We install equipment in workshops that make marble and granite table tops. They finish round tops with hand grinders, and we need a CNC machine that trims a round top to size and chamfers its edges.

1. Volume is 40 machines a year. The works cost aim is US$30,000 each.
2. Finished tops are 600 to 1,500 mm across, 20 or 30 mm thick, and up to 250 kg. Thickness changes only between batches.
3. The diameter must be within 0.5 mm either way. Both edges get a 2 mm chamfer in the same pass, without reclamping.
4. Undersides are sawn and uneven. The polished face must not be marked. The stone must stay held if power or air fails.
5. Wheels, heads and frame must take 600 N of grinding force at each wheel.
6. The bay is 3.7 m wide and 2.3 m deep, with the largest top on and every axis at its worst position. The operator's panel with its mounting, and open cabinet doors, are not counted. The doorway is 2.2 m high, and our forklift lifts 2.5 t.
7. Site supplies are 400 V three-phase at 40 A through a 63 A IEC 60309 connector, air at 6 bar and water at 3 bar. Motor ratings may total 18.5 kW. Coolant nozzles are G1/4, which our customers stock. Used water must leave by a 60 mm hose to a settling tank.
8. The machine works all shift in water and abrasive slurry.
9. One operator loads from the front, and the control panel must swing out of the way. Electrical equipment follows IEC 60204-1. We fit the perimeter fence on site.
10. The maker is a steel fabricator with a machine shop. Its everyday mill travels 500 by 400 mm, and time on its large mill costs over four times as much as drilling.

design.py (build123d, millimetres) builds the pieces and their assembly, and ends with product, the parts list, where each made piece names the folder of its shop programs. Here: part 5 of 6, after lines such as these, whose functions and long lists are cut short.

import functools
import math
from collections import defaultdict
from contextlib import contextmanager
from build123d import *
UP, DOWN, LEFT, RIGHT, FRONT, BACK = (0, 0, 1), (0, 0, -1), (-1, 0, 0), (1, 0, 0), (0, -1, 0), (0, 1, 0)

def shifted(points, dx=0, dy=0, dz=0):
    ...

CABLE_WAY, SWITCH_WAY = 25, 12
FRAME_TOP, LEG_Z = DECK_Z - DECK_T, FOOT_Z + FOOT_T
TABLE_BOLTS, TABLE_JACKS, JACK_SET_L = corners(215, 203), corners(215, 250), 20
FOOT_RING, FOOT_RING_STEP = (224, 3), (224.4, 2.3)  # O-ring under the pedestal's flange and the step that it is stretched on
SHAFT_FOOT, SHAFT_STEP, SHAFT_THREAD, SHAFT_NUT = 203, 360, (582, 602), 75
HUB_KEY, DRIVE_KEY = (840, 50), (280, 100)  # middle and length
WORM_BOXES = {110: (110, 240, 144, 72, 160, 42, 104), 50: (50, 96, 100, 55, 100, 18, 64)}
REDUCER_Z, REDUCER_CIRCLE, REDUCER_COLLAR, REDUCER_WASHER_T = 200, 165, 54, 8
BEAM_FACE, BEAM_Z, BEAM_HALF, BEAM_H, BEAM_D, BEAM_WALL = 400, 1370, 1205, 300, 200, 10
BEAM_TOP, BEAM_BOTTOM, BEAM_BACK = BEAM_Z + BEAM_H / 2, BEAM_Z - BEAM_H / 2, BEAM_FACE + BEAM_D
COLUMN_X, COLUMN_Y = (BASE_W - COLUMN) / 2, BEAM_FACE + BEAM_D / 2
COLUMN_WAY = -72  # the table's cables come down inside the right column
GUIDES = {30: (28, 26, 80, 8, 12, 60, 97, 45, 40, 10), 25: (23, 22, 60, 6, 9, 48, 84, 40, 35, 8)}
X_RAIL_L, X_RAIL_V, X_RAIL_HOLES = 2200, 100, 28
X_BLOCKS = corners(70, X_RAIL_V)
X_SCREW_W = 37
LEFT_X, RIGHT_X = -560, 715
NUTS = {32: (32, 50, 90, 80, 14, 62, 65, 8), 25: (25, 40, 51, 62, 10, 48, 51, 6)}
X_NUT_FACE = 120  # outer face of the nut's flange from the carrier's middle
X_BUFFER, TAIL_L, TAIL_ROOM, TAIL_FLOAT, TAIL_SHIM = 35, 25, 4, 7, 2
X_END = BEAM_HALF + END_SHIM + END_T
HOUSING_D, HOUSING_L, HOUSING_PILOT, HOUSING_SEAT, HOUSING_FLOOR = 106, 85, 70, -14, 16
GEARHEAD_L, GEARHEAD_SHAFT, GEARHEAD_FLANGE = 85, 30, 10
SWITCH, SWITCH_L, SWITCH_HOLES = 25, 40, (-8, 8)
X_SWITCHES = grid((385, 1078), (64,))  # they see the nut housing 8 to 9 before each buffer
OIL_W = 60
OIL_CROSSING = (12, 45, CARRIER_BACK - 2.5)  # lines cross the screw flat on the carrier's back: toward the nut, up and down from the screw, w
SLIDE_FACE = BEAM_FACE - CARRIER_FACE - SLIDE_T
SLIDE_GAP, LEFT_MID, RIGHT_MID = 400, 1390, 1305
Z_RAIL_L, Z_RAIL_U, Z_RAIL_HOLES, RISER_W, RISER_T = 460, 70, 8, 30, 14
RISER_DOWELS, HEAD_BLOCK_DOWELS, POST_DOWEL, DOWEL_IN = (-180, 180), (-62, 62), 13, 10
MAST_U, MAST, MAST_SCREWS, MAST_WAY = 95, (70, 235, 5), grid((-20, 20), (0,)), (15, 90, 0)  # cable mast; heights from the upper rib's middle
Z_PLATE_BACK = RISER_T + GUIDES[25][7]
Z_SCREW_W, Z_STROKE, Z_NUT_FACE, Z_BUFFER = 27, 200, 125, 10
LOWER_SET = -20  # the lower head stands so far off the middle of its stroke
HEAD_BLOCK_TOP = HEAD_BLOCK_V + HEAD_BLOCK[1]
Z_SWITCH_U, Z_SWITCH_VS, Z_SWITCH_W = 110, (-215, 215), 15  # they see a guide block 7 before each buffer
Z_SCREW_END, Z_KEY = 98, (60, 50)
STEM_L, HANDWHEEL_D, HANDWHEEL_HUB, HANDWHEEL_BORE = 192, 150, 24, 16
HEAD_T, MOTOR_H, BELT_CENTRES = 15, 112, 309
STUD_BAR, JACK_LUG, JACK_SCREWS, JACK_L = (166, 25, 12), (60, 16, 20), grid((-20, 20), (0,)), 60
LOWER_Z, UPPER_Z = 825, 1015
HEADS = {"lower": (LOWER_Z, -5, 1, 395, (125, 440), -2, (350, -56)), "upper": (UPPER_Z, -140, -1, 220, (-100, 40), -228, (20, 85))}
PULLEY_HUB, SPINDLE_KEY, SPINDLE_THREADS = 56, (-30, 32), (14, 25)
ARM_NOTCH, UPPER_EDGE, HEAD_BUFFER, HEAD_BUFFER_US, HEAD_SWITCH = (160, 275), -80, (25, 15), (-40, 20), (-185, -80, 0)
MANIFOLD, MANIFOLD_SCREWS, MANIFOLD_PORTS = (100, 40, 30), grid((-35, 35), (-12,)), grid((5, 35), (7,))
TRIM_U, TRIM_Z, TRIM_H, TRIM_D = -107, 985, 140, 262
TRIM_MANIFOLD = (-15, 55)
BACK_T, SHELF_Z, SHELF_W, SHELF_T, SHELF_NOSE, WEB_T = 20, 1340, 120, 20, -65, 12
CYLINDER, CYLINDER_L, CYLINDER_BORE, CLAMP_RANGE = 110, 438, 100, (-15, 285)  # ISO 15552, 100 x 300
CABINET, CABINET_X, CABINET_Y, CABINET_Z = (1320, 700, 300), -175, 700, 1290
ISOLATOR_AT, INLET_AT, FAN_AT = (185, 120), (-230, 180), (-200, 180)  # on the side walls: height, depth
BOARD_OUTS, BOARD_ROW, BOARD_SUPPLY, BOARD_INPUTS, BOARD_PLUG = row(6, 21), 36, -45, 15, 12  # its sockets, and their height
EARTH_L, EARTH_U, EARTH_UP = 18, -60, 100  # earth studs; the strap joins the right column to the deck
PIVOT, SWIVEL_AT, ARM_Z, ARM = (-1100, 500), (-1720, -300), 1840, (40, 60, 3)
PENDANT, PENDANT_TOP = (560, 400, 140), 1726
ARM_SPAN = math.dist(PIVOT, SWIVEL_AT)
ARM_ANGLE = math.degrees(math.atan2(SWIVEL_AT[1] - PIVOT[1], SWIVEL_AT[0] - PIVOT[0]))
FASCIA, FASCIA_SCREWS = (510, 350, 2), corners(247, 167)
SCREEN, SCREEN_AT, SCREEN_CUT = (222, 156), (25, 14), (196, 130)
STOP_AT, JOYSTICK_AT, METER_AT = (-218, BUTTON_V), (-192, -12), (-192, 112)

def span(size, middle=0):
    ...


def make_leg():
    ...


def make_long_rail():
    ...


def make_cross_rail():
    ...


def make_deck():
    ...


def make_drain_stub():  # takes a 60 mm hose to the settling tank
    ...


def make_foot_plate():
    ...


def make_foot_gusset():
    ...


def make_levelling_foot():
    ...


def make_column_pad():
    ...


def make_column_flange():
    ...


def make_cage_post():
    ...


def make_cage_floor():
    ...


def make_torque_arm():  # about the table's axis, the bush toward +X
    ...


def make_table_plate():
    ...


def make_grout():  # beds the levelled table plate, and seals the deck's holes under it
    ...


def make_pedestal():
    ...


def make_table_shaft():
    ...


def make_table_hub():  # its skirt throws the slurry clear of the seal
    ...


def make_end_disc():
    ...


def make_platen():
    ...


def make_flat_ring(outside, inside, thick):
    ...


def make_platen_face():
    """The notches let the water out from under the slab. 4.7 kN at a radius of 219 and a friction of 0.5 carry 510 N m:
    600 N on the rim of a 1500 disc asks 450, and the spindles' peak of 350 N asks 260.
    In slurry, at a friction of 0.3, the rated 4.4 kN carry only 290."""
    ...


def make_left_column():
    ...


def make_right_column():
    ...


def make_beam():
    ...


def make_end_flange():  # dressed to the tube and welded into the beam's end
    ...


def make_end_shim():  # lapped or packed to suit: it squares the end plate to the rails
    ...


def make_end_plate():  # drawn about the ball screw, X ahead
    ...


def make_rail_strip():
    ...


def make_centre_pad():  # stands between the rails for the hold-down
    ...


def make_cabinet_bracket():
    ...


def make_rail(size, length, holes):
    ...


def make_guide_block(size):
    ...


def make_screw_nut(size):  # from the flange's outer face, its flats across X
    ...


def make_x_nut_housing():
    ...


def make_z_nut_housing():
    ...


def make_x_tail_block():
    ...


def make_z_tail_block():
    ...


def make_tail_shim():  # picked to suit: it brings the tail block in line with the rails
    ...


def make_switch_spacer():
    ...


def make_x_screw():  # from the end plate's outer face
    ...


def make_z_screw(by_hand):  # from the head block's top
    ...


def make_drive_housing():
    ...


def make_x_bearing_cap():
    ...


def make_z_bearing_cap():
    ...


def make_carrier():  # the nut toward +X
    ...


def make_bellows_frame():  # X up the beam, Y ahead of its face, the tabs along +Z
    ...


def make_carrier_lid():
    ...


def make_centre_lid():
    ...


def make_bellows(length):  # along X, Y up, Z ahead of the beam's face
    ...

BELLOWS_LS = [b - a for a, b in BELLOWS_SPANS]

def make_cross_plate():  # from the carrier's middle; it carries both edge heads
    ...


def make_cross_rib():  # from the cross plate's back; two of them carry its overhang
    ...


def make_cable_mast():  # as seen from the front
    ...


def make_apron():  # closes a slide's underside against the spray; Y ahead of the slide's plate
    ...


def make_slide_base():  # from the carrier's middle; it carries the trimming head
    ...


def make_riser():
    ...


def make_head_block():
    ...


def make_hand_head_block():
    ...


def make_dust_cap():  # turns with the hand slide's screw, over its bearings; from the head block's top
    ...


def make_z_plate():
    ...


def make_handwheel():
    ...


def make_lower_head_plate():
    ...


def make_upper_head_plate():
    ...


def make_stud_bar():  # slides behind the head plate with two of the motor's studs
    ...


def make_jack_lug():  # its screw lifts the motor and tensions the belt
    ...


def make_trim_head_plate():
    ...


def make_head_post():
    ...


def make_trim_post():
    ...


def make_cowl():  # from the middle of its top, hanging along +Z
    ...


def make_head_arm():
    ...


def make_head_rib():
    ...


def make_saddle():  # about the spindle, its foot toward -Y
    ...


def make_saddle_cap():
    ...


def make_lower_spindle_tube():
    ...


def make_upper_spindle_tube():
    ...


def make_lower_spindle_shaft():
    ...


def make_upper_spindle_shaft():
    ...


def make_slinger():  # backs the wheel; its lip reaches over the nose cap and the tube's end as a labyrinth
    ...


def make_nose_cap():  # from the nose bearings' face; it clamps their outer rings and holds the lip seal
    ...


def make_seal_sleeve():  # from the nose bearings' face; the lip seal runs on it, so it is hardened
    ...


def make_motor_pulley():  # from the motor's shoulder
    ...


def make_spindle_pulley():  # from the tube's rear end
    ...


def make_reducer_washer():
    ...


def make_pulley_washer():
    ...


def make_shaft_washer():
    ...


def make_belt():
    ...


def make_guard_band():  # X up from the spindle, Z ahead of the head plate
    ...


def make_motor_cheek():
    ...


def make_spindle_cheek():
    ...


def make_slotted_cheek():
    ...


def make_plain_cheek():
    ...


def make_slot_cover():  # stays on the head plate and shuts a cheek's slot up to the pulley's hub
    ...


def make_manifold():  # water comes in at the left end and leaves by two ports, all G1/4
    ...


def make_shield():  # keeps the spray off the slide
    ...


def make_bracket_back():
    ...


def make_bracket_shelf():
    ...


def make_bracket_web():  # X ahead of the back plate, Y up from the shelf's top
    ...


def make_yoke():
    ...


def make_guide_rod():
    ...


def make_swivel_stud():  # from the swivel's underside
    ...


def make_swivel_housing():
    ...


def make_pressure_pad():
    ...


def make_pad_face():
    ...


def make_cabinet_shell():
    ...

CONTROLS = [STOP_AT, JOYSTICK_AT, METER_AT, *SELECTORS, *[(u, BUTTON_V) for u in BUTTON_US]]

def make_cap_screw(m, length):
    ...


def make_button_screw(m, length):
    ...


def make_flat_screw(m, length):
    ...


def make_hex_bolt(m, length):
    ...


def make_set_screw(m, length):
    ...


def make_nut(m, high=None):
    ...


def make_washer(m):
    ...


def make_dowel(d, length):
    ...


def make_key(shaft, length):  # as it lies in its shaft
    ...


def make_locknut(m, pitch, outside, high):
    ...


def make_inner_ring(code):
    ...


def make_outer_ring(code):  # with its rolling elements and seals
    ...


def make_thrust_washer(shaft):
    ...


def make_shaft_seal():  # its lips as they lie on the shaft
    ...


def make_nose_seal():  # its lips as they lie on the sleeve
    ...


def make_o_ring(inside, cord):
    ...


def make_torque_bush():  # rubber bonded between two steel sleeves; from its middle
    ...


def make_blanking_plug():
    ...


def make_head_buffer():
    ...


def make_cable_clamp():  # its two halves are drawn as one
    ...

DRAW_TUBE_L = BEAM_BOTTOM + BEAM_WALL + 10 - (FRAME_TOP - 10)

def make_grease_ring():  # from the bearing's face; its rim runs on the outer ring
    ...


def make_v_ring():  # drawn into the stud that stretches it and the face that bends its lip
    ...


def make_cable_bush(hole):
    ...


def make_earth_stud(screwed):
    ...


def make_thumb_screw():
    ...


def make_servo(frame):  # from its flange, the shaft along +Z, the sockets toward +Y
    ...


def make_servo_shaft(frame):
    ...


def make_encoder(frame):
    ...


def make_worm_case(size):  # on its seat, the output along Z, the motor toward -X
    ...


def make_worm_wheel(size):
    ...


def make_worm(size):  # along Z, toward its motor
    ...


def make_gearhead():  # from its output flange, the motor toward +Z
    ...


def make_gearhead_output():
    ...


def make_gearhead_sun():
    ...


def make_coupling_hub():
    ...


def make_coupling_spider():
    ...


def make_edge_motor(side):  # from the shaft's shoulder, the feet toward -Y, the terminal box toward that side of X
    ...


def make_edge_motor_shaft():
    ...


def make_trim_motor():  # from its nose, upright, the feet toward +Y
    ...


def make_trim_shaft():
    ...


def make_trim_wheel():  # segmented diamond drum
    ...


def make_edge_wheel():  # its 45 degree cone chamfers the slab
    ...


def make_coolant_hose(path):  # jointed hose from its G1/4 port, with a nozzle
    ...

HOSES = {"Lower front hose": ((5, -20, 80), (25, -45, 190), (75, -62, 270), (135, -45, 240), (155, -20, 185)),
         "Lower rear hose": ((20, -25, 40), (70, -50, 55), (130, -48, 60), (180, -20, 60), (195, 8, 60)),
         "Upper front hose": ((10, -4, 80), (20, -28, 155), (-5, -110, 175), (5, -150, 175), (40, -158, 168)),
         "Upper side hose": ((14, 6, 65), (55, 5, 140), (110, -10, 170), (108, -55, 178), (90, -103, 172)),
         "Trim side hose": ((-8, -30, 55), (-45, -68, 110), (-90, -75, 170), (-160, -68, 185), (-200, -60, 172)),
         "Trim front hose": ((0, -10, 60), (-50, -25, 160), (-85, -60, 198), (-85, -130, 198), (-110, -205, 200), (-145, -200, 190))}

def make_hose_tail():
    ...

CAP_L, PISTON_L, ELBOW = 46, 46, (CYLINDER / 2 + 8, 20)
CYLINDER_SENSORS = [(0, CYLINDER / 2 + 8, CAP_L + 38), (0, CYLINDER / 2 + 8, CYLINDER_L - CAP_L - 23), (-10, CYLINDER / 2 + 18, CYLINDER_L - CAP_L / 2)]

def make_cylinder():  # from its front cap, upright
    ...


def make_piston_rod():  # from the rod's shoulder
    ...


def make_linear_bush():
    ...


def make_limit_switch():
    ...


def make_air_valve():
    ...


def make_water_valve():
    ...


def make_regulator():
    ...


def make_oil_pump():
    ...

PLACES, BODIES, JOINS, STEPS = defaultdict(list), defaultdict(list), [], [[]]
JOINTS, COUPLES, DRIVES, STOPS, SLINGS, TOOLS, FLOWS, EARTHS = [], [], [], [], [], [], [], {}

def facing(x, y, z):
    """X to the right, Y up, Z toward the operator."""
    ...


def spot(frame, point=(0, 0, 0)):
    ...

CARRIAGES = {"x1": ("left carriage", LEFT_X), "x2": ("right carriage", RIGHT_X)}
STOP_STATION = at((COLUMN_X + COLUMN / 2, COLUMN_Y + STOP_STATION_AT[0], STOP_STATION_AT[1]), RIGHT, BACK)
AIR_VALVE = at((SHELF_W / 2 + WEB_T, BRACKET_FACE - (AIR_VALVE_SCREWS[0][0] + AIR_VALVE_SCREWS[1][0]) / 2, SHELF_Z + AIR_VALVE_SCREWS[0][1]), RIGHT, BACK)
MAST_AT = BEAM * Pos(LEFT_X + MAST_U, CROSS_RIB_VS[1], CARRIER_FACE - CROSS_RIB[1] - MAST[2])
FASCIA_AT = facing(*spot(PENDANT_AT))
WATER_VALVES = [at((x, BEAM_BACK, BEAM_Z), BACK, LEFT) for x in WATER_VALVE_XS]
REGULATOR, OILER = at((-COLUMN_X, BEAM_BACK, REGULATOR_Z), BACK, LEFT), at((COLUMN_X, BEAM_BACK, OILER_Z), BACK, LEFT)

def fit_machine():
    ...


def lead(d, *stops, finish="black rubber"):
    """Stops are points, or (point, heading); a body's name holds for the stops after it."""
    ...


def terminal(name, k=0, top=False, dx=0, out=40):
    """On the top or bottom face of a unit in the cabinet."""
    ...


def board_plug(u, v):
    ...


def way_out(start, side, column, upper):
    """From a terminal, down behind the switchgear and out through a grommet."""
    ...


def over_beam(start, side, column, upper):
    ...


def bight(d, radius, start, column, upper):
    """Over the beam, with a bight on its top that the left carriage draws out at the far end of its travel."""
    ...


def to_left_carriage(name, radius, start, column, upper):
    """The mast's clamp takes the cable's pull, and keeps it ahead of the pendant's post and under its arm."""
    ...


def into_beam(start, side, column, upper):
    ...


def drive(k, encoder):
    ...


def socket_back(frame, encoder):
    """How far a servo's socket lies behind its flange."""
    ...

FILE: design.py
def servo_cables():
    made_up = []
    for encoder, d in ((False, 9), (True, 7)):
        off = 5 if encoder else -5
        for k, side, column, way in ((4, 0, 0, -1), (0, 1, 4, 1)):  # X1 and X2
            x, z = X_END + HOUSING_L + GEARHEAD_L + socket_back(80, encoder), BEAM_Z + off
            made_up.append(lead(d, *into_beam(drive(k, encoder), side, column, encoder), ((way * 700, COLUMN_Y + 30, z), (way, 0, 0)),
                                ((way * (BEAM_HALF - 40), COLUMN_Y, z), (way, 0, 0)), ((way * (x - 70), COLUMN_Y, z), (way, 0, 0)),
                                ((way * x, BEAM_FACE - X_SCREW_W + 54, BEAM_Z), FRONT)))
        x, y = COLUMN_X + COLUMN_WAY, COLUMN_Y + off  # the table, down the right column
        socket = (WORM_BOXES[110][0], WORM_BOXES[110][4] + socket_back(130, encoder), REDUCER_Z + WORM_BOXES[110][3] + 79)
        made_up.append(lead(d, *into_beam(drive(1, encoder), 1, 2, encoder), ((600, y, BEAM_Z - 60), RIGHT), ((x - 70, y, BEAM_Z - 60), RIGHT),
                            ((x, y, BEAM_BOTTOM + 20), DOWN), ((x, y, FRAME_TOP - 90), DOWN), ((x - 100, y - 20, 410), LEFT),
                            ((socket[0] + 180, socket[1], 410), LEFT), ((socket[0] + 60, socket[1], 410), LEFT), (socket, DOWN)))
        for axis, k, column, x, radii in (("Z2", 2, 3, LEFT_X, (44, 27)), ("Z1", 3, 4, LEFT_X - SLIDE_GAP, (54, 35))):  # in free loops
            socket = (x - WORM_BOXES[50][4] - socket_back(130, encoder), SLIDE_FACE - Z_SCREW_W + WORM_BOXES[50][0], LEFT_MID + HEAD_BLOCK_TOP + WORM_BOXES[50][3])
            rear, name = (socket[0], socket[1] + 79, socket[2]), f"{axis} {'encoder' if encoder else 'power'}"
            made_up.append(lead(d, *to_left_carriage(name, radii[encoder], drive(k, encoder), column, encoder),
                                ((rear[0] + 50, 422 - off, socket[2] + 12 * (column - 3)), LEFT), (rear, FRONT)))
    return made_up


def spindle_cables():
    lower, upper = (LEFT_X - SLIDE_GAP + HEADS["lower"][1] - 212, 0, LOWER_Z + BELT_CENTRES + 135), (LEFT_X + HEADS["upper"][1] + 212, 0, UPPER_Z + BELT_CENTRES + 135)
    gland = (RIGHT_X + TRIM_U + 160, 0, TRIM_Z + 274)
    way, made_up = tuple(spot(MAST_AT, MAST_WAY)), []
    for d, starts in ((13, [terminal("Motor starter", k) for k in range(2)]), (4, [terminal("Thermistor relay", dx=dx) for dx in span(10)])):
        # Each motor's thermistor pair runs in the sheath of its power cable
        made_up += [lead(d, *to_left_carriage("lower motor", 66, starts[0], 6, True), (-600, 330, 1835), (-700, 190, 1812), (-800, 150, 1785), (-950, 140, 1760),
                         (-1090, 120, 1650), "lower head", (-1190, 70, 1440), (-1255, 15, 1330), (shifted([lower], -20)[0], RIGHT), (lower, RIGHT)),
                    lead(d, *bight(13, 80, starts[1], 6, False), (shifted([way], 50, 62)[0], LEFT), (shifted([way], 0, 10)[0], FRONT), (shifted([way], 0, -15)[0], FRONT),
                         (-420, 270, 1690), (-385, 160, 1660), "upper head", (-375, 50, 1530), (shifted([upper], 20)[0], LEFT), (upper, LEFT))]
    return [*made_up,
            lead(13, *over_beam(terminal("Inverter"), 1, 0, True)[:-1], ((330, 600, BEAM_TOP + 15), (1, -1, 0)), ((480, 560, BEAM_TOP + 8), RIGHT),
                 ((900, 560, BEAM_TOP + 8), RIGHT), ((955, 505, BEAM_TOP + 8), FRONT), ((900, 450, BEAM_TOP + 8), LEFT), "right carriage",
                 (720, 390, 1565), (755, 270, 1612), (815, 150, 1550), "trim head", (805, 50, 1400), (shifted([gland], dz=20)[0], DOWN), (gland, DOWN))]


def signal_cables():
    made_up, inputs = [], lambda dx: terminal("Terminal strip", dx=dx, out=25)
    for way, side, column, dx in ((-1, 0, 2, -50), (1, 1, 6, 50)):  # home and limit switches of X1 and X2
        z, face = BEAM_Z + way * X_SWITCHES[0][1], BEAM_FACE - SWITCH / 2
        near, far = ([((way * (u + SWITCH_L + 10), BEAM_FACE + 40, z), FRONT), ((way * (u + SWITCH_L + 10), BEAM_FACE + 2, z), FRONT),
                      ((way * (u + SWITCH_L / 2), face, z), (-way, 0, 0))] for u, _, _ in X_SWITCHES)
        start = into_beam(inputs(dx), side, column, False)
        made_up += [lead(4, *start, *near), lead(4, *start, ((way * 800, BEAM_FACE + 60, z), (way, 0, 0)), *far)]
    for upper, x in ((True, LEFT_X - Z_SWITCH_U), (False, LEFT_X - SLIDE_GAP + Z_SWITCH_U)):  # and of Z2 and Z1
        y, (low, high) = SLIDE_FACE - Z_SWITCH_W - SWITCH / 2, (LEFT_MID + v for v in Z_SWITCH_VS)
        made_up += [lead(4, *to_left_carriage("Z2 switches" if upper else "Z1 switches", 21 - 5 * upper, inputs(-30 + 15 * upper), 5, upper), ((-700, 400, 1640), LEFT),
                         ((-785, 295, 1640), FRONT), ((x + (-22 if upper else 22), y, high + 44), RIGHT if upper else LEFT), ((x, y, high + SWITCH_L / 2), DOWN)),
                    lead(4, "left carriage", ((x, y, high - SWITCH_L / 2), DOWN), ((x, y, low + SWITCH_L / 2), DOWN))]
        if upper:  # and on, in a loop, to the switch between the heads
            end = (LEFT_X + HEAD_SWITCH[0], MOTOR_H + HEAD_T + SWITCH / 2, UPPER_Z + HEAD_SWITCH[1] + SWITCH_L / 2)
            made_up.append(lead(4, "left carriage", ((x, y, low - SWITCH_L / 2), DOWN), ((x - 6, y, low - 60), DOWN), "upper head", ((x - 40, y + 10, 960), LEFT),
                                ((end[0], 215, 1010), UP), ((end[0], 175, 1045), FRONT), (end, DOWN)))
    for off, d, start, end in ((4, 7, terminal("Motion controller", dx=-60), (*SCREEN_AT, FASCIA[2] - 34)), (-4, 5, terminal("Safety relay"), (*STOP_AT, FASCIA[2] - 48))):
        out = Vector(1, 0).rotate(Axis.Z, ARM_ANGLE)
        aside = out.rotate(Axis.Z, 90) * off
        on_arm = lambda along, z: tuple(Vector(*PIVOT, z) + out * along + aside)
        made_up.append(lead(d, *into_beam(start, 0, 2, True), ((-500, PIVOT[1] + off, BEAM_Z + 40), LEFT), ((PIVOT[0] + 80, PIVOT[1] + off, BEAM_Z + 40), LEFT),
                            (on_arm(0, BEAM_TOP - 25), UP), (on_arm(-3, ARM_Z - 26), UP), "arm", (on_arm(24, ARM_Z), tuple(out)),
                            (on_arm(ARM_SPAN - 24, ARM_Z), tuple(out)), "pendant", (on_arm(ARM_SPAN + 3, ARM_Z - 26), DOWN),
                            (on_arm(ARM_SPAN, PENDANT_TOP - 30), DOWN), (tuple(spot(FASCIA_AT, (end[0], end[1] + 50, -95))), DOWN), (tuple(spot(FASCIA_AT, end)), FRONT)))
    for k, (u, v) in enumerate(CONTROLS[1:]):  # each control to the touch panel's inputs
        made_up.append(lead(3, "pendant", (tuple(spot(FASCIA_AT, (SCREEN_AT[0] - 75 + 10 * k, SCREEN_AT[1] - 45, FASCIA[2] - 34))), BACK),
                            tuple(spot(FASCIA_AT, ((SCREEN_AT[0] - 75 + 10 * k + u) / 2, (SCREEN_AT[1] - 45 + v) / 2, -80))), (tuple(spot(FASCIA_AT, (u, v, FASCIA[2] - 48))), FRONT)))
    coils, flows = ([tuple(spot(frame, point)) for frame in WATER_VALVES] for point in ((0, 0, 78), (0, -28, 46)))
    down, up, pressure = shifted(CYLINDER_SENSORS, dz=SHELF_Z)
    to_cylinder = [*over_beam(inputs(10), 1, 0, False), (170, 560, 1540)]
    made_up += [lead(4, *way_out(inputs(-40), 0, 1, True), ((-360, 655, 1385), LEFT), ((-800, 670, 1370), LEFT), (-900, 700, 1345), (flows[0], FRONT)),
                lead(4, *way_out(inputs(40), 1, 5, True), ((420, 655, 1370), RIGHT), ((560, 675, 1360), RIGHT), (660, 690, 1345), (flows[1], FRONT)),
                lead(4, *to_cylinder, ((104, 340, 1545), FRONT), ((104, 296, 1450), DOWN), ((90, 270, 1230), DOWN), ((70, 215, 1110), FRONT),  # a drip loop, behind the pad's way
                     ((78, 165, 1220), UP), ((80, 85, 1380), UP), (shifted([down], 6, -4)[0], LEFT)),
                *[lead(4, *to_cylinder, ((30, 340, 1545), FRONT), ((10, 190, end[2] - 70), UP), ((2, 120, end[2]), FRONT), (end, FRONT)) for end in (up, pressure)],
                lead(5, *way_out(terminal("Safety relay", dx=-10), 1, 3, True), ((430, 660, 1345), RIGHT), ((900, 670, 1285), RIGHT), ((1150, 670, 1200), (1, 0, -0.6)),
                     (1222, 650, 1125), (tuple(spot(STOP_STATION, (32, 0, 22))), FRONT))]
    made_up += [lead(5, *way_out(board_plug(BOARD_OUTS[2], -BOARD_ROW), 0, 1, True), ((-360, 665, 1400), LEFT), ((-800, 680, 1420), LEFT), (-900, 715, 1390), (coils[0], FRONT)),
                lead(5, *way_out(board_plug(BOARD_OUTS[3], -BOARD_ROW), 1, 5, True), ((420, 665, 1390), RIGHT), ((560, 690, 1390), RIGHT), (660, 715, 1380), (coils[1], FRONT)),
                *[lead(5, *over_beam(board_plug(BOARD_OUTS[4 + k], -BOARD_ROW), 1, 1, not k), (200 + 8 * k, 560, 1540), ((125 + 8 * k, 330, 1545), FRONT),
                       (122 + 8 * k, 230, 1480), (88 + 6 * k, 150, 1455), ((84 + 6 * k, 125, 1412 + 6 * k), DOWN), (tuple(spot(AIR_VALVE, (-80, 12 * k - 6, 11))), BACK)) for k in range(2)],
                lead(5, *way_out(inputs(25), 1, 5, False), ((430, 650, 1320), RIGHT), ((900, 660, 1260), RIGHT), ((1090, 660, 1120), DOWN),
                     (tuple(spot(OILER, (10, 35, 60))), DOWN)),
                lead(4, *way_out(inputs(0), 0, 1, False), ((-360, 650, 1305), LEFT), ((-860, 650, 1305), LEFT), ((-1085, 690, 1150), DOWN),
                     (tuple(spot(REGULATOR, (-28, 27, 60))), DOWN))]
    return made_up


def cabinet_wiring():
    def link(d, a, b, leaves, arrives, lane=40):
        ends = [Vector(p) + Vector(way) * lane * sign for p, way, sign in ((a, leaves, 1), (b, arrives, -1))]
        middle = (ends[0] + ends[1]) / 2 + Vector(0, 25, 0)
        return lead(d, (a, leaves), tuple(middle), (b, arrives), finish="dark grey plastic")

    def top(name, k=0, dx=0):
        return terminal(name, k, True, dx)

    def round_front(d, a, b):
        """From one unit's underside, over the faces of the row, to another's top."""
        middle = (Vector(a) + Vector(b)) / 2
        return lead(d, (a, DOWN), (shifted([a], 0, 55, -45)[0], BACK), ((middle.X, CABINET_Y + 175, middle.Z), UP), (shifted([b], 0, 55, 45)[0], FRONT), (b, DOWN),
                    finish="dark grey plastic")

    x, (left, right), mid = CABINET_X, span(CABINET[0], CABINET_X), CABINET_Z + CABINET[1] / 2
    inlet, switch = (left + 30, CABINET_Y + INLET_AT[1], mid + INLET_AT[0]), (right - 48, CABINET_Y + ISOLATOR_AT[1], mid + ISOLATOR_AT[0])
    fan = (right - 20, CABINET_Y + FAN_AT[1], mid + FAN_AT[0] + 60)
    wires = [lead(14, (inlet, RIGHT), ((x, 955, 1640), RIGHT), (330, 930, 1790), (switch, RIGHT)),
             lead(12, (switch, LEFT), ((390, 900, 1700), DOWN), ((390, 880, 1440), DOWN), (terminal("Main breaker"), UP)),
             link(12, top("Main breaker"), terminal("Mains filter", dx=15), UP, UP),
             link(12, terminal("Mains filter", dx=-15), top("Main contactor", dx=15), DOWN, DOWN),
             link(8, top("Main breaker", dx=-18), top("Control breaker"), UP, DOWN, 25),
             link(7, terminal("Control breaker"), terminal("Power supply", dx=15), DOWN, UP, 70),
             round_front(12, terminal("Main contactor", 0, dx=-15), top("Main contactor", 1, 15)),  # the two are in series; all motors hang on the second's load side
             *[link(10, terminal("Main contactor", 1, dx=-15), terminal("Drive breaker", k), DOWN, UP) for k in range(2)],
             *[round_front(8, terminal("Main contactor", 1), top("Motor starter", k)) for k in range(2)],
             link(10, top("Drive breaker", 0), terminal("Inverter", dx=45), UP, UP),
             lead(8, (top("Inverter", dx=30), UP), (shifted([top("Inverter")], -30, 0, 50)[0], LEFT), (shifted([top("Braking resistor")], 55, 0, 65)[0], LEFT),
                  (top("Braking resistor"), DOWN), finish="dark grey plastic"),
             link(8, top("Drive breaker", 1), terminal("Servo drive", 0, dx=20, out=30), UP, UP, 80),
             *[link(8, terminal("Servo drive", k, dx=-20, out=30), terminal("Servo drive", k + 1, dx=20, out=30), DOWN, UP) for k in range(4)],
             *[link(5, top("Servo drive", k, -20), top("Servo drive", k + 1, 20), UP, DOWN, 30) for k in range(4)],
             link(5, top("Inverter", dx=-50), top("Servo drive", 0, 20), UP, DOWN, 35),
             link(5, top("Motion controller", dx=-60), terminal("Servo drive", 4, dx=-20, out=30), UP, UP),
             link(4, top("Power supply", dx=-15), top("Safety relay"), UP, DOWN, 25),
             link(4, terminal("Power supply", dx=-15), terminal("Motion controller", dx=70), DOWN, UP, 35),
             *[link(4, terminal("Safety relay", out=60), terminal("Main contactor", k, dx=15), DOWN, UP, 50) for k in range(2)],
             link(4, terminal("Main contactor", 0, out=70), terminal("Main contactor", 1, out=70), DOWN, UP, 25),  # their mirror contacts, back to the safety relay
             link(4, terminal("Main contactor", 1, dx=10, out=70), terminal("Safety relay", dx=10, out=60), DOWN, UP, 60),
             *[link(4, terminal("Safety relay", dx=-10, out=60), terminal("Motor starter", k, dx=10, out=60), DOWN, UP, 45) for k in range(2)],
             link(4, top("Safety relay", dx=15), board_plug(BOARD_INPUTS, BOARD_ROW), UP, FRONT, 80),
             link(4, top("Safety relay", dx=-12), top("Motion controller", dx=70), UP, DOWN, 25),
             link(4, top("Thermistor relay"), top("Terminal strip", dx=55), UP, DOWN, 25),
             *[link(4, terminal("Motion controller", dx=40), terminal("Motor starter", k, out=60), DOWN, UP, 60) for k in range(2)],
             link(7, top("Motion controller", dx=-80), top("Terminal strip", dx=40), UP, DOWN, 30),
             link(4, top("Power supply"), fan, UP, DOWN, 110),
             link(5, terminal("Power supply"), terminal("Terminal strip", dx=58, out=20), DOWN, UP, 55),
             link(4, terminal("Safety relay", out=25), terminal("Terminal strip", dx=40, out=20), DOWN, UP, 45),
             link(4, top("Safety relay", dx=5), terminal("Servo drive", 0, out=95), UP, UP),
             link(4, top("Terminal strip", dx=-50), board_plug(BOARD_SUPPLY, BOARD_ROW), UP, FRONT, 50),
             link(7, top("Terminal strip", dx=-30), board_plug(BOARD_INPUTS, BOARD_ROW), UP, FRONT, 70),
             *[link(4, board_plug(BOARD_OUTS[k], -BOARD_ROW), terminal("Servo drive", 3 - k, out=95), BACK, UP, 90) for k in range(2)]]
    bar, outward = (terminal("Terminal strip", dx=-58, out=20), DOWN), {name: (end, tuple(-Vector(way))) for name, (end, way) in EARTHS.items()}
    earths = [[(inlet, RIGHT), (-600, 860, 1430), (bar[0], UP)], [bar, (-480, 775, 1440), EARTHS["panel"]], [bar, (-480, 800, 1380), EARTHS["shell"]],
              [outward["shell"], ((-600, 800, 1320), LEFT), ((-790, 940, 1320), BACK), "left door", ((-700, 930, 1400), RIGHT), EARTHS["left door"]],
              [outward["shell"], ((-300, 820, 1320), RIGHT), ((280, 850, 1320), RIGHT), ((440, 940, 1320), BACK), "right door", ((350, 930, 1400), LEFT), EARTHS["right door"]],
              [*way_out(bar[0], 1, 3, False), (330, 660, 1290), EARTHS["beam"]], [outward["column"], (COLUMN_X + EARTH_U, 690, 700), EARTHS["deck"]]]
    return wires + [lead(5, *stops, finish="green plastic") for stops in earths]


def hoses():
    green, orange = "#30c070 rubber", "#f08040 plastic"
    outlets = [tuple(spot(frame, (0, 38, 22))) for frame in WATER_VALVES]

    def tail(x, z, manifold, face):
        return (x + manifold[0] - MANIFOLD[0] / 2 - 32, face - MANIFOLD[2] / 2 + 2, z + manifold[1] + MANIFOLD_PORTS[0][1]), RIGHT

    up, down = ([tuple(spot(AIR_VALVE, (u, v, 11))) for u in us] for us, v in (((-9, 9), 29), ((0,), -29)))
    # The left valve's two hoses leave it by a Y-piece, which is drawn as their common end
    return [lead(16, (outlets[0], UP), ((-950, 622, 1500), UP), (-700, 590, 1600), (-560, 480, 1590), "left carriage", (-740, 395, 1606), ((-775, 300, 1612), FRONT), (-745, 160, 1570),
                 "upper head", (-620, 70, 1535), (-480, 0, 1545), (-420, -80, 1480), (-470, -140, 1390), (-565, -140, 1250), (-645, -50, 1150), (-685, 50, 1115),
                 tail(LEFT_X, UPPER_Z, HEADS["upper"][6], MOTOR_H), finish=green),
            lead(16, (outlets[0], UP), ((-965, 635, 1500), UP), (-720, 610, 1570), (-600, 490, 1560), "left carriage", (-770, 400, 1604), ((-803, 300, 1612), FRONT),
                 (-825, 200, 1530), (-825, 160, 1350), "lower head", (-825, 215, 1000), (-825, 232, 800), (-810, 185, 715), (-770, 105, 725),
                 tail(LEFT_X - SLIDE_GAP, LOWER_Z, HEADS["lower"][6], MOTOR_H), finish=green),
            lead(16, (outlets[1], UP), ((700, 625, 1480), UP), ((640, 560, BEAM_TOP + 26), (-1, -0.3, 0)), ((360, 545, BEAM_TOP + 26), LEFT),
                 ((280, 495, BEAM_TOP + 26), FRONT), "right carriage",
                 ((560, 370, BEAM_TOP + 35), (1, -1, 0)), ((570, 260, 1480), DOWN), "trim head", ((565, 215, 1180), DOWN), (560, 170, 1030),
                 tail(RIGHT_X, TRIM_Z, TRIM_MANIFOLD, TRIM_H), finish=green),
            lead(10, (tuple(spot(REGULATOR, (-35, 0, 39))), RIGHT), ((-1020, 625, 1080), UP), ((-1020, 612, 1400), UP), ((-900, 608, 1480), RIGHT), ((40, 608, 1480), RIGHT),
                 ((100, 570, BEAM_TOP + 10), FRONT), ((100, 330, BEAM_TOP + 12), FRONT), ((128, 270, 1440), DOWN), ((122, 250, 1340), DOWN), (down[0], UP), finish=orange),
            lead(10, (up[0], UP), (100, 180, 1500), (120, 115, 1465), (85, 70, 1390), ((*ELBOW, SHELF_Z + CAP_L / 2), FRONT), finish=orange),
            lead(10, (up[1], UP), (60, 200, 1560), ((20, 130, 1700), UP), ((20, CYLINDER / 2 + 16, SHELF_Z + CYLINDER_L - CAP_L / 2), FRONT), finish=orange)]


def oil_lines():
    """To each carriage: down behind its carrier to the nut and the four blocks, and in a loop to each upright slide's nut and upper blocks."""
    lines, y, inner = [], BEAM_FACE - OIL_W, X_BLOCKS[-1][0] - GUIDES[30][6] / 2
    for (body, x), lane, turn in zip(CARRIAGES.values(), (578, 590), (-980, 330)):
        out, tee = math.copysign(1, x), ((x, y, BEAM_TOP - 15), DOWN)  # its metering tees are drawn as common ends
        flange, (aside, reach, w) = x + out * (X_NUT_FACE - NUTS[32][4] / 2), OIL_CROSSING
        crossing = [((x + out * aside, BEAM_FACE - w, BEAM_Z + v), DOWN) for v in (reach, -reach)]  # the inner buffer passes under it
        lines += [[(tuple(spot(OILER, (-20, 35, 60))), UP), ((1120, 625, BEAM_TOP - 10), UP), ((1080, lane, BEAM_TOP + 22), LEFT),
                   ((1000, lane, BEAM_TOP + 5), LEFT), ((turn, lane, BEAM_TOP + 4), LEFT), body, ((x, y + 60, BEAM_TOP + 35), FRONT),
                   ((x, y, BEAM_TOP + 8), DOWN), tee],
                  [body, tee, ((x, y, BEAM_Z + 80), DOWN), ((x + out * 25, y, BEAM_Z + 59), (out, 0, 0)), ((flange - out * 20, y + 15, BEAM_Z + 59), (out, 0, 0)),
                   ((flange, BEAM_FACE - X_SCREW_W, BEAM_Z + NUTS[32][3] / 2), DOWN)],
                  *[[body, tee, *crossing * (v < 0), ((x, y, BEAM_Z + v + 20), DOWN), ((x + side * inner, y, BEAM_Z + v), (side, 0, 0))]
                    for side in (-1, 1) for v in span(2 * X_RAIL_V)]]
    for (body, x), head, u, mid, side, over in ((CARRIAGES["x1"], "upper head", 0, LEFT_MID, -1, (-200, 1625)),
                                               (CARRIAGES["x1"], "lower head", -SLIDE_GAP, LEFT_MID + LOWER_SET, 1, (-255, 1625)),
                                               (CARRIAGES["x2"], "trim head", 0, RIGHT_MID, 1, (105, 1600))):
        face, lane, w = facing(x + u, SLIDE_FACE, mid), Z_NUT_FACE + 3, Z_PLATE_BACK - 9
        feed = [body, ((x, y + 60, BEAM_TOP + 35), BACK), ((x + over[0] / 2, y + 75, BEAM_TOP + 60), (over[0], 0, 60)), ((x + over[0], SLIDE_FACE + 12, over[1]), FRONT),
                head, (tuple(spot(face, (side * 165, lane - 30, w))), DOWN), (tuple(spot(face, (side * 145, lane - 50, w))), (-side, 0, 0)),
                (tuple(spot(face, (side * 124, lane - 25, w))), UP), (tuple(spot(face, (side * 102, lane, w))), (-side, 0, 0))]
        inward, tee = (-side, 0, 0), feed[-1]
        lines += [[*feed, (tuple(spot(face, (side * 50, lane, w))), inward), (tuple(spot(face, (side * 25, lane - 7, w))), inward)],
                  [head, tee, (tuple(spot(face, (side * Z_RAIL_U, lane - 4, w))), inward)],
                  [head, tee, *[(tuple(spot(face, (side * u, lane + 5, w + 5))), inward) for u in (32, -32)], (tuple(spot(face, (-side * Z_RAIL_U, lane - 4, w))), inward)]]
    return [lead(4, *stops, finish="clear") for stops in lines]


# Supply rails
#   400 V three-phase, 40 A (37 A with every motor at its rating): inlet, main switch, main breaker, mains filter, two main contactors
#   in series. From the second one's load side:
#     by a 20 A breaker, five servo drives: X2, table, Z2, Z1 and X1, each with a 4 x 1.5 power cable and an encoder cable of its own;
#     by a 20 A breaker, the inverter, 13 A, with its braking resistor: trimming spindle, 4 x 2.5 with thermistor pair;
#     two starters with breakers and DC brakes of their own, 8 A each: edge motors, 4 x 2.5 with a pair to the thermistor relay.
#   24 V, 10 A from the power supply, behind the 6 A control breaker: motion controller, safety relay, thermistor relay, touch panel and its
#     controls, fan, oil pump, the relay board, and on the controller's inputs, by the terminal strip: the slides' switches, the switch between
#     the edge heads, both flow switches, the supply's pressure switch, and the cylinder's two reed switches and pressure switch.
#   The relay board's six fused outputs, 1 A each: Z1 and Z2 brakes (a pair in each power cable), two water valves, and the air valve's
#     two solenoids.
#   The stop buttons on the pendant and the right column lie in series in both channels of the safety relay (stop category 1, IEC 60204-1).
#     At once it drops both starters' coils and the air valve's relays, and calls the drives' quick stop: the edge spindles stand in 1 s,
#     the trimming spindle in 2. After 3 s it drops both contactors, the drives' torque (the loop runs on from drive to drive) and the
#     brakes' relays. It resets only if both contactors' mirror contacts have closed.
#   The air valve springs to its closed centre: a moving pad stops, and a clamped slab stays clamped. The pad comes down only while the
#     two outermost push buttons are held, 352 apart and 1.6 m from it.
#   The table and the spindles start only with the pad down, its pressure up and water flowing.
#   The pad moves only with both carriages 400 or more from the table's axis, and they come nearer only with the pad down.
#   Earth: from the inlet to the terminal strip, and on to a stud on the panel, the cabinet, each door and the beam; a strap from the
#     portal to the base; the fourth core of each motor's cable. The pendant has 24 V only.
def cables():
    return servo_cables() + spindle_cables() + signal_cables() + cabinet_wiring() + hoses() + oil_lines()


# ======== Materials and finishes
S235, C45, DC01, STAINLESS = "mild steel S235", "steel C45", "steel DC01", "stainless steel 304"
BASE_PAINT, GREY_PAINT, SLIDE_PAINT = "#7a7f9e paint", "#a8a2b0 paint", "#b4a4a0 paint"
YELLOW, RED, WHITE = "#fac01e paint", "#f5461e paint", "#faf4ea paint"
ZINC, BLACK, NICKEL = "zinc steel", "blackened steel", "nickel"


def made(folder, material, finish, shape=None):
    return {"folder": folder, "material": material, "finish": finish, **({"threads": shape.noted["threads"]} if shape else {})}


def bought(name, shape, finish, **more):
    return {"bought": name, "finish": finish, **more, **({"threads": shape.noted["threads"]} if shape.noted["threads"] else {})}


if __name__ == "__main__":
    fit_machine()
    assembly = Compound(children=[
        *[place * make_foot_plate() for place in PLACES["Foot plate"]],  # Foot plate
        *[place * make_leg() for place in PLACES["Leg"]],  # Leg
        *[place * make_foot_gusset() for place in PLACES["Foot gusset"]],  # Foot gusset
        *[place * make_long_rail() for place in PLACES["Long rail"]],  # Long rail
        *[place * make_cross_rail() for place in PLACES["Cross rail"]],  # Cross rail
        *[place * make_deck() for place in PLACES["Deck"]],  # Deck
        *[place * make_drain_stub() for place in PLACES["Drain stub"]],  # Drain stub
        *[place * make_cage_post() for place in PLACES["Cage post"]],  # Cage post
        *[place * make_cage_floor() for place in PLACES["Cage floor"]],  # Cage floor
        *[place * make_column_pad() for place in PLACES["Column pad"]],  # Column pad
        *[place * make_earth_stud(True) for place in PLACES["Earth stud"]],  # Earth stud
        *[place * make_cable_bush(CABLE_WAY) for place in PLACES["Cable bush 25"]],  # Cable bush 25
        *[place * make_dowel(10, 30) for place in PLACES["Dowel 10x30"]],  # Dowel 10x30
        *[place * make_beam() for place in PLACES["Beam"]],  # Beam
        *[place * make_rail_strip() for place in PLACES["Rail strip"]],  # Rail strip
        *[place * make_end_flange() for place in PLACES["End flange"]],  # End flange
        *[place * make_centre_pad() for place in PLACES["Centre pad"]],  # Centre pad
        *[place * make_end_plate() for place in PLACES["End plate"]],  # End plate
        *[place * make_cabinet_bracket() for place in PLACES["Cabinet bracket"]],  # Cabinet bracket
        *[place * make_left_column() for place in PLACES["Left column"]],  # Left column
        *[place * make_column_flange() for place in PLACES["Column flange"]],  # Column flange
        *[place * make_right_column() for place in PLACES["Right column"]],  # Right column
        *[place * make_end_shim() for place in PLACES["End shim"]],  # End shim
        *[place * make_cable_bush(SWITCH_WAY) for place in PLACES["Cable bush 12"]],  # Cable bush 12
        *[place * make_flat_ring(CABLE_WAY - 0.2, CABLE_WAY - 4, DRAW_TUBE_L) for place in PLACES["Draw tube"]],  # Draw tube
        *[place * make_washer(12) for place in PLACES["Washer M12"]],  # Washer M12
        *[place * make_hex_bolt(12, 30) for place in PLACES["Hex bolt M12x30"]],  # Hex bolt M12x30
        *[place * make_levelling_foot() for place in PLACES["Levelling foot"]],  # Levelling foot
        *[place * make_nut(20) for place in PLACES["Nut M20"]],  # Nut M20
        *[place * make_worm_case(110) for place in PLACES["Table reducer"]],  # Table reducer
        *[place * make_worm_wheel(110) for place in PLACES["Table reducer wheel"]],  # Table reducer wheel
        *[place * make_worm(110) for place in PLACES["Table reducer worm"]],  # Table reducer worm
        *[place * make_servo(130) for place in PLACES["Table servo"]],  # Table servo
        *[place * make_servo_shaft(130) for place in PLACES["Table servo shaft"]],  # Table servo shaft
        *[place * make_encoder(130) for place in PLACES["Table servo encoder"]],  # Table servo encoder
        *[place * make_torque_arm() for place in PLACES["Torque arm"]],  # Torque arm
        *[place * make_torque_bush() for place in PLACES["Torque bush"]],  # Torque bush
        *[place * make_reducer_washer() for place in PLACES["Reducer washer"]],  # Reducer washer
        *[place * make_cap_screw(8, 25) for place in PLACES["Cap screw M8x25"]],  # Cap screw M8x25
        *[place * make_table_plate() for place in PLACES["Table plate"]],  # Table plate
        *[place * make_set_screw(12, JACK_SET_L) for place in PLACES["Set screw M12x20"]],  # Set screw M12x20
        *[place * make_grout() for place in PLACES["Grout"]],  # Grout
        *[place * make_washer(16) for place in PLACES["Washer M16"]],  # Washer M16
        *[place * make_hex_bolt(16, 55) for place in PLACES["Hex bolt M16x55"]],  # Hex bolt M16x55
        *[place * make_nut(16) for place in PLACES["Nut M16"]],  # Nut M16
        *[place * make_pedestal() for place in PLACES["Pedestal"]],  # Pedestal
        *[place * make_inner_ring("32016") for place in PLACES["Inner ring 32016"]],  # Inner ring 32016
        *[place * make_outer_ring("32016") for place in PLACES["Outer ring 32016"]],  # Outer ring 32016
        *[place * make_shaft_seal() for place in PLACES["Shaft seal"]],  # Shaft seal
        *[place * make_table_shaft() for place in PLACES["Table shaft"]],  # Table shaft
        *[place * make_grease_ring() for place in PLACES["Grease ring"]],  # Grease ring
        *[place * make_locknut(SHAFT_NUT, 2, 98, 13) for place in PLACES["Locknut KM15"]],  # Locknut KM15
        *[place * make_o_ring(*FOOT_RING) for place in PLACES["O-ring"]],  # O-ring
        *[place * make_key(42, DRIVE_KEY[1]) for place in PLACES["Key 12x8x100"]],  # Key 12x8x100
        *[place * make_key(70, HUB_KEY[1]) for place in PLACES["Key 20x12x50"]],  # Key 20x12x50
        *[place * make_cap_screw(12, 40) for place in PLACES["Cap screw M12x40"]],  # Cap screw M12x40
        *[place * make_washer(10) for place in PLACES["Washer M10"]],  # Washer M10
        *[place * make_cap_screw(10, 30) for place in PLACES["Cap screw M10x30"]],  # Cap screw M10x30
        *[place * make_cap_screw(12, 30) for place in PLACES["Cap screw M12x30"]],  # Cap screw M12x30
        *[place * make_hex_bolt(10, 45) for place in PLACES["Hex bolt M10x45"]],  # Hex bolt M10x45
        *[place * make_table_hub() for place in PLACES["Table hub"]],  # Table hub
        *[place * make_end_disc() for place in PLACES["End disc"]],  # End disc
        *[place * make_flat_screw(8, 25) for place in PLACES["Flat screw M8x25"]],  # Flat screw M8x25
        *[place * make_platen() for place in PLACES["Platen"]],  # Platen
        *[place * make_flat_screw(12, 35) for place in PLACES["Flat screw M12x35"]],  # Flat screw M12x35
        *[place * make_rail(30, X_RAIL_L, X_RAIL_HOLES) for place in PLACES["X rail"]],  # X rail
        *[place * make_cap_screw(8, 30) for place in PLACES["Cap screw M8x30"]],  # Cap screw M8x30
        *[place * make_guide_block(30) for place in PLACES["X block"]],  # X block
        *[place * make_limit_switch() for place in PLACES["Limit switch"]],  # Limit switch
        *[place * make_cap_screw(4, 30) for place in PLACES["Cap screw M4x30"]],  # Cap screw M4x30
        *[place * make_drive_housing() for place in PLACES["Drive housing"]],  # Drive housing
        *[place * make_cap_screw(6, 80) for place in PLACES["Cap screw M6x80"]],  # Cap screw M6x80
        *[place * make_flat_ring(50, 34, X_BUFFER) for place in PLACES["X buffer"]],  # X buffer
        *[place * make_tail_shim() for place in PLACES["Tail shim"]],  # Tail shim
        *[place * make_x_screw() for place in PLACES["X screw"]],  # X screw
        *[place * make_screw_nut(32) for place in PLACES["X nut"]],  # X nut
        *[place * make_x_nut_housing() for place in PLACES["X nut housing"]],  # X nut housing
        *[place * make_x_tail_block() for place in PLACES["X tail block"]],  # X tail block
        *[place * make_inner_ring("6204") for place in PLACES["Inner ring 6204"]],  # Inner ring 6204
        *[place * make_outer_ring("6204") for place in PLACES["Outer ring 6204"]],  # Outer ring 6204
        *[place * make_cap_screw(8, 60) for place in PLACES["Cap screw M8x60"]],  # Cap screw M8x60
        *[place * make_inner_ring("7205") for place in PLACES["Inner ring 7205"]],  # Inner ring 7205
        *[place * make_outer_ring("7205") for place in PLACES["Outer ring 7205"]],  # Outer ring 7205
        *[place * make_x_bearing_cap() for place in PLACES["X bearing cap"]],  # X bearing cap
        *[place * make_cap_screw(4, 12) for place in PLACES["Cap screw M4x12"]],  # Cap screw M4x12
        *[place * make_locknut(25, 1.5, 38, 12) for place in PLACES["Locknut KM5"]],  # Locknut KM5
        *[place * make_coupling_hub() for place in PLACES["Coupling hub"]],  # Coupling hub
        *[place * make_coupling_spider() for place in PLACES["Coupling spider"]],  # Coupling spider
        *[place * make_gearhead() for place in PLACES["Gearhead"]],  # Gearhead
        *[place * make_gearhead_output() for place in PLACES["Gearhead output"]],  # Gearhead output
        *[place * make_gearhead_sun() for place in PLACES["Gearhead sun"]],  # Gearhead sun
        *[place * make_blanking_plug() for place in PLACES["Blanking plug"]],  # Blanking plug
        *[place * make_cap_screw(6, 20) for place in PLACES["Cap screw M6x20"]],  # Cap screw M6x20
        *[place * make_servo(80) for place in PLACES["X servo"]],  # X servo
        *[place * make_servo_shaft(80) for place in PLACES["X servo shaft"]],  # X servo shaft
        *[place * make_encoder(80) for place in PLACES["X servo encoder"]],  # X servo encoder
        *[place * make_carrier() for place in PLACES["Carrier"]],  # Carrier
        *[place * make_dowel(8, 30) for place in PLACES["Dowel 8x30"]],  # Dowel 8x30
        *[place * make_dowel(8, 40) for place in PLACES["Dowel 8x40"]],  # Dowel 8x40

        *[place * make_bracket_back() for place in PLACES["Bracket back"]],  # Bracket back
        *[place * make_bracket_shelf() for place in PLACES["Bracket shelf"]],  # Bracket shelf
        *[place * make_bracket_web() for place in PLACES["Bracket web"]],  # Bracket web
        *[place * make_cap_screw(16, 45) for place in PLACES["Cap screw M16x45"]],  # Cap screw M16x45
        *[place * make_cylinder() for place in PLACES["Cylinder"]],  # Cylinder
        *[place * make_piston_rod() for place in PLACES["Piston rod"]],  # Piston rod
        *[place * make_cap_screw(10, 35) for place in PLACES["Cap screw M10x35"]],  # Cap screw M10x35
        *[place * make_linear_bush() for place in PLACES["Linear bush"]],  # Linear bush
        *[place * make_yoke() for place in PLACES["Yoke"]],  # Yoke
        *[place * make_guide_rod() for place in PLACES["Guide rod"]],  # Guide rod
        *[place * make_cap_screw(10, 40) for place in PLACES["Cap screw M10x40"]],  # Cap screw M10x40
        *[place * make_swivel_stud() for place in PLACES["Swivel stud"]],  # Swivel stud
        *[place * make_v_ring() for place in PLACES["V-ring"]],  # V-ring
        *[place * make_thrust_washer(True) for place in PLACES["Thrust shaft washer"]],  # Thrust shaft washer
        *[place * make_thrust_washer(False) for place in PLACES["Thrust housing washer"]],  # Thrust housing washer
        *[place * make_swivel_housing() for place in PLACES["Swivel housing"]],  # Swivel housing
        *[place * make_inner_ring("6005") for place in PLACES["Inner ring 6005"]],  # Inner ring 6005
        *[place * make_outer_ring("6005") for place in PLACES["Outer ring 6005"]],  # Outer ring 6005
        *[place * make_shaft_washer() for place in PLACES["Shaft washer"]],  # Shaft washer
        *[place * make_cap_screw(6, 14) for place in PLACES["Cap screw M6x14"]],  # Cap screw M6x14
        *[place * make_pressure_pad() for place in PLACES["Pressure pad"]],  # Pressure pad
        *[place * make_cap_screw(8, 20) for place in PLACES["Cap screw M8x20"]],  # Cap screw M8x20
        *[place * make_pad_face() for place in PLACES["Pad face"]],  # Pad face
        *[place * make_air_valve() for place in PLACES["Air valve"]],  # Air valve
        *[place * make_platen_face() for place in PLACES["Platen face"]],  # Platen face
        *[place * make_bellows_frame() for place in PLACES["Bellows frame"]],  # Bellows frame
        *[place * make_bellows(BELLOWS_LS[0]) for place in PLACES["Left outer bellows"]],  # Left outer bellows
        *[place * make_bellows(BELLOWS_LS[1]) for place in PLACES["Left inner bellows"]],  # Left inner bellows
        *[place * make_bellows(BELLOWS_LS[2]) for place in PLACES["Right inner bellows"]],  # Right inner bellows
        *[place * make_bellows(BELLOWS_LS[3]) for place in PLACES["Right outer bellows"]],  # Right outer bellows
        *[place * make_carrier_lid() for place in PLACES["Carrier lid"]],  # Carrier lid
        *[place * make_button_screw(5, 12) for place in PLACES["Button screw M5x12"]],  # Button screw M5x12
        *[place * make_centre_lid() for place in PLACES["Centre lid"]],  # Centre lid
        *[place * make_cross_plate() for place in PLACES["Cross plate"]],  # Cross plate
        *[place * make_cross_rib() for place in PLACES["Cross rib"]],  # Cross rib
        *[place * make_cable_mast() for place in PLACES["Cable mast"]],  # Cable mast
        *[place * make_cable_clamp() for place in PLACES["Cable clamp"]],  # Cable clamp
        *[place * make_flat_screw(12, 45) for place in PLACES["Flat screw M12x45"]],  # Flat screw M12x45
        *[place * make_flat_screw(10, 45) for place in PLACES["Flat screw M10x45"]],  # Flat screw M10x45
        *[place * make_cap_screw(5, 35) for place in PLACES["Cap screw M5x35"]],  # Cap screw M5x35
        *[place * make_slide_base() for place in PLACES["Slide base"]],  # Slide base
        *[place * make_dowel(6, 2 * DOWEL_IN) for place in PLACES["Dowel 6x20"]],  # Dowel 6x20
        *[place * make_riser() for place in PLACES["Riser"]],  # Riser
        *[place * make_apron() for place in PLACES["Apron"]],  # Apron
        *[place * make_rail(25, Z_RAIL_L, Z_RAIL_HOLES) for place in PLACES["Z rail"]],  # Z rail
        *[place * make_cap_screw(6, 40) for place in PLACES["Cap screw M6x40"]],  # Cap screw M6x40
        *[place * make_guide_block(25) for place in PLACES["Z block"]],  # Z block
        *[place * make_z_screw(False) for place in PLACES["Z screw"]],  # Z screw
        *[place * make_screw_nut(25) for place in PLACES["Z nut"]],  # Z nut
        *[place * make_z_nut_housing() for place in PLACES["Z nut housing"]],  # Z nut housing
        *[place * make_z_tail_block() for place in PLACES["Z tail block"]],  # Z tail block
        *[place * make_flat_ring(38, 26, Z_BUFFER) for place in PLACES["Z buffer"]],  # Z buffer
        *[place * make_inner_ring("6003") for place in PLACES["Inner ring 6003"]],  # Inner ring 6003
        *[place * make_outer_ring("6003") for place in PLACES["Outer ring 6003"]],  # Outer ring 6003
        *[place * make_head_block() for place in PLACES["Head block"]],  # Head block
        *[place * make_inner_ring("7004") for place in PLACES["Inner ring 7004"]],  # Inner ring 7004
        *[place * make_outer_ring("7004") for place in PLACES["Outer ring 7004"]],  # Outer ring 7004
        *[place * make_z_bearing_cap() for place in PLACES["Z bearing cap"]],  # Z bearing cap
        *[place * make_locknut(20, 1, 32, 8) for place in PLACES["Locknut KM4"]],  # Locknut KM4
        *[place * make_cap_screw(8, 90) for place in PLACES["Cap screw M8x90"]],  # Cap screw M8x90
        *[place * make_cap_screw(6, 50) for place in PLACES["Cap screw M6x50"]],  # Cap screw M6x50
        *[place * make_switch_spacer() for place in PLACES["Switch spacer"]],  # Switch spacer
        *[place * make_cap_screw(4, 45) for place in PLACES["Cap screw M4x45"]],  # Cap screw M4x45
        *[place * make_key(18, Z_KEY[1]) for place in PLACES["Key 6x6x50"]],  # Key 6x6x50
        *[place * make_worm_case(50) for place in PLACES["Z gearbox"]],  # Z gearbox
        *[place * make_worm_wheel(50) for place in PLACES["Z gearbox wheel"]],  # Z gearbox wheel
        *[place * make_worm(50) for place in PLACES["Z gearbox worm"]],  # Z gearbox worm
        *[place * make_servo(130) for place in PLACES["Z servo"]],  # Z servo
        *[place * make_servo_shaft(130) for place in PLACES["Z servo shaft"]],  # Z servo shaft
        *[place * make_encoder(130) for place in PLACES["Z servo encoder"]],  # Z servo encoder
        *[place * make_z_plate() for place in PLACES["Z plate"]],  # Z plate
        *[place * make_z_screw(True) for place in PLACES["Lead screw"]],  # Lead screw
        *[place * make_screw_nut(25) for place in PLACES["Lead nut"]],  # Lead nut
        *[place * make_hand_head_block() for place in PLACES["Hand head block"]],  # Hand head block
        *[place * make_dust_cap() for place in PLACES["Dust cap"]],  # Dust cap
        *[place * make_key(HANDWHEEL_BORE, 16) for place in PLACES["Key 5x5x16"]],  # Key 5x5x16
        *[place * make_handwheel() for place in PLACES["Handwheel"]],  # Handwheel
        *[place * make_thumb_screw() for place in PLACES["Thumb screw"]],  # Thumb screw
        *[place * make_lower_head_plate() for place in PLACES["Lower head plate"]],  # Lower head plate
        *[place * make_head_post() for place in PLACES["Head post"]],  # Head post
        *[place * make_saddle() for place in PLACES["Saddle"]],  # Saddle
        *[place * make_head_arm() for place in PLACES["Head arm"]],  # Head arm
        *[place * make_head_rib() for place in PLACES["Head rib"]],  # Head rib
        *[place * make_cowl() for place in PLACES["Cowl"]],  # Cowl
        *[place * make_stud_bar() for place in PLACES["Stud bar"]],  # Stud bar
        *[place * make_jack_lug() for place in PLACES["Jack lug"]],  # Jack lug
        *[place * make_slot_cover() for place in PLACES["Slot cover"]],  # Slot cover
        *[place * make_cap_screw(12, 100) for place in PLACES["Cap screw M12x100"]],  # Cap screw M12x100
        *[place * make_hex_bolt(10, 55) for place in PLACES["Hex bolt M10x55"]],  # Hex bolt M10x55
        *[place * make_hex_bolt(10, JACK_L) for place in PLACES["Hex bolt M10x60"]],  # Hex bolt M10x60
        *[place * make_cap_screw(4, 35) for place in PLACES["Cap screw M4x35"]],  # Cap screw M4x35
        *[place * make_flat_screw(3, 16) for place in PLACES["Flat screw M3x16"]],  # Flat screw M3x16
        *[place * make_manifold() for place in PLACES["Manifold"]],  # Manifold
        *[place * make_cap_screw(5, 40) for place in PLACES["Cap screw M5x40"]],  # Cap screw M5x40
        *[place * make_hose_tail() for place in PLACES["Hose tail"]],  # Hose tail
        *[place * make_head_buffer() for place in PLACES["Head buffer"]],  # Head buffer
        *[place * make_lower_spindle_tube() for place in PLACES["Lower spindle tube"]],  # Lower spindle tube
        *[place * make_lower_spindle_shaft() for place in PLACES["Lower spindle shaft"]],  # Lower spindle shaft
        *[place * make_nose_cap() for place in PLACES["Nose cap"]],  # Nose cap
        *[place * make_nose_seal() for place in PLACES["Nose seal"]],  # Nose seal
        *[place * make_seal_sleeve() for place in PLACES["Seal sleeve"]],  # Seal sleeve
        *[place * make_inner_ring("7005") for place in PLACES["Inner ring 7005"]],  # Inner ring 7005
        *[place * make_outer_ring("7005") for place in PLACES["Outer ring 7005"]],  # Outer ring 7005
        *[place * make_key(25, SPINDLE_KEY[1]) for place in PLACES["Key 8x7x32"]],  # Key 8x7x32
        *[place * make_spindle_pulley() for place in PLACES["Spindle pulley"]],  # Spindle pulley
        *[place * make_slinger() for place in PLACES["Slinger"]],  # Slinger
        *[place * make_edge_wheel() for place in PLACES["Edge wheel"]],  # Edge wheel
        *[place * make_washer(20) for place in PLACES["Washer M20"]],  # Washer M20
        *[place * make_nut(20) for place in PLACES["Wheel nut"]],  # Wheel nut
        *[place * make_saddle_cap() for place in PLACES["Saddle cap"]],  # Saddle cap
        *[place * make_cap_screw(10, 150) for place in PLACES["Cap screw M10x150"]],  # Cap screw M10x150
        *[place * make_edge_motor(1) for place in PLACES["Lower motor"]],  # Lower motor
        *[place * make_edge_motor_shaft() for place in PLACES["Lower motor shaft"]],  # Lower motor shaft
        *[place * make_motor_pulley() for place in PLACES["Motor pulley"]],  # Motor pulley
        *[place * make_pulley_washer() for place in PLACES["Pulley washer"]],  # Pulley washer
        *[place * make_cap_screw(10, 25) for place in PLACES["Cap screw M10x25"]],  # Cap screw M10x25
        *[place * make_hex_bolt(10, 30) for place in PLACES["Hex bolt M10x30"]],  # Hex bolt M10x30
        *[place * make_belt() for place in PLACES["Belt"]],  # Belt
        *[place * make_guard_band() for place in PLACES["Guard band"]],  # Guard band
        *[place * make_motor_cheek() for place in PLACES["Motor cheek"]],  # Motor cheek
        *[place * make_spindle_cheek() for place in PLACES["Spindle cheek"]],  # Spindle cheek
        *[place * make_coolant_hose(HOSES["Lower rear hose"]) for place in PLACES["Lower rear hose"]],  # Lower rear hose
        *[place * make_coolant_hose(HOSES["Lower front hose"]) for place in PLACES["Lower front hose"]],  # Lower front hose
        *[place * make_upper_head_plate() for place in PLACES["Upper head plate"]],  # Upper head plate
        *[place * make_upper_spindle_tube() for place in PLACES["Upper spindle tube"]],  # Upper spindle tube
        *[place * make_upper_spindle_shaft() for place in PLACES["Upper spindle shaft"]],  # Upper spindle shaft
        *[place * make_edge_motor(-1) for place in PLACES["Upper motor"]],  # Upper motor
        *[place * make_edge_motor_shaft() for place in PLACES["Upper motor shaft"]],  # Upper motor shaft
        *[place * make_plain_cheek() for place in PLACES["Plain cheek"]],  # Plain cheek
        *[place * make_slotted_cheek() for place in PLACES["Slotted cheek"]],  # Slotted cheek
        *[place * make_coolant_hose(HOSES["Upper side hose"]) for place in PLACES["Upper side hose"]],  # Upper side hose
        *[place * make_coolant_hose(HOSES["Upper front hose"]) for place in PLACES["Upper front hose"]],  # Upper front hose
        *[place * make_trim_head_plate() for place in PLACES["Trim head plate"]],  # Trim head plate
        *[place * make_trim_post() for place in PLACES["Trim post"]],  # Trim post
        *[place * make_cap_screw(12, 70) for place in PLACES["Cap screw M12x70"]],  # Cap screw M12x70
        *[place * make_shield() for place in PLACES["Shield"]],  # Shield
        *[place * make_trim_motor() for place in PLACES["Trim motor"]],  # Trim motor
        *[place * make_trim_shaft() for place in PLACES["Trim motor shaft"]],  # Trim motor shaft
        *[place * make_trim_wheel() for place in PLACES["Trim wheel"]],  # Trim wheel
        *[place * make_coolant_hose(HOSES["Trim side hose"]) for place in PLACES["Trim side hose"]],  # Trim side hose
        *[place * make_coolant_hose(HOSES["Trim front hose"]) for place in PLACES["Trim front hose"]],  # Trim front hose
        *[place * make_water_valve() for place in PLACES["Water valve"]],  # Water valve
        *[place * make_regulator() for place in PLACES["Air regulator"]],  # Air regulator
        *[place * make_cap_screw(6, 12) for place in PLACES["Cap screw M6x12"]],  # Cap screw M6x12
        *[place * make_oil_pump() for place in PLACES["Oil pump"]],  # Oil pump
        *[place * make_cabinet_shell() for place in PLACES["Cabinet shell"]],  # Cabinet shell
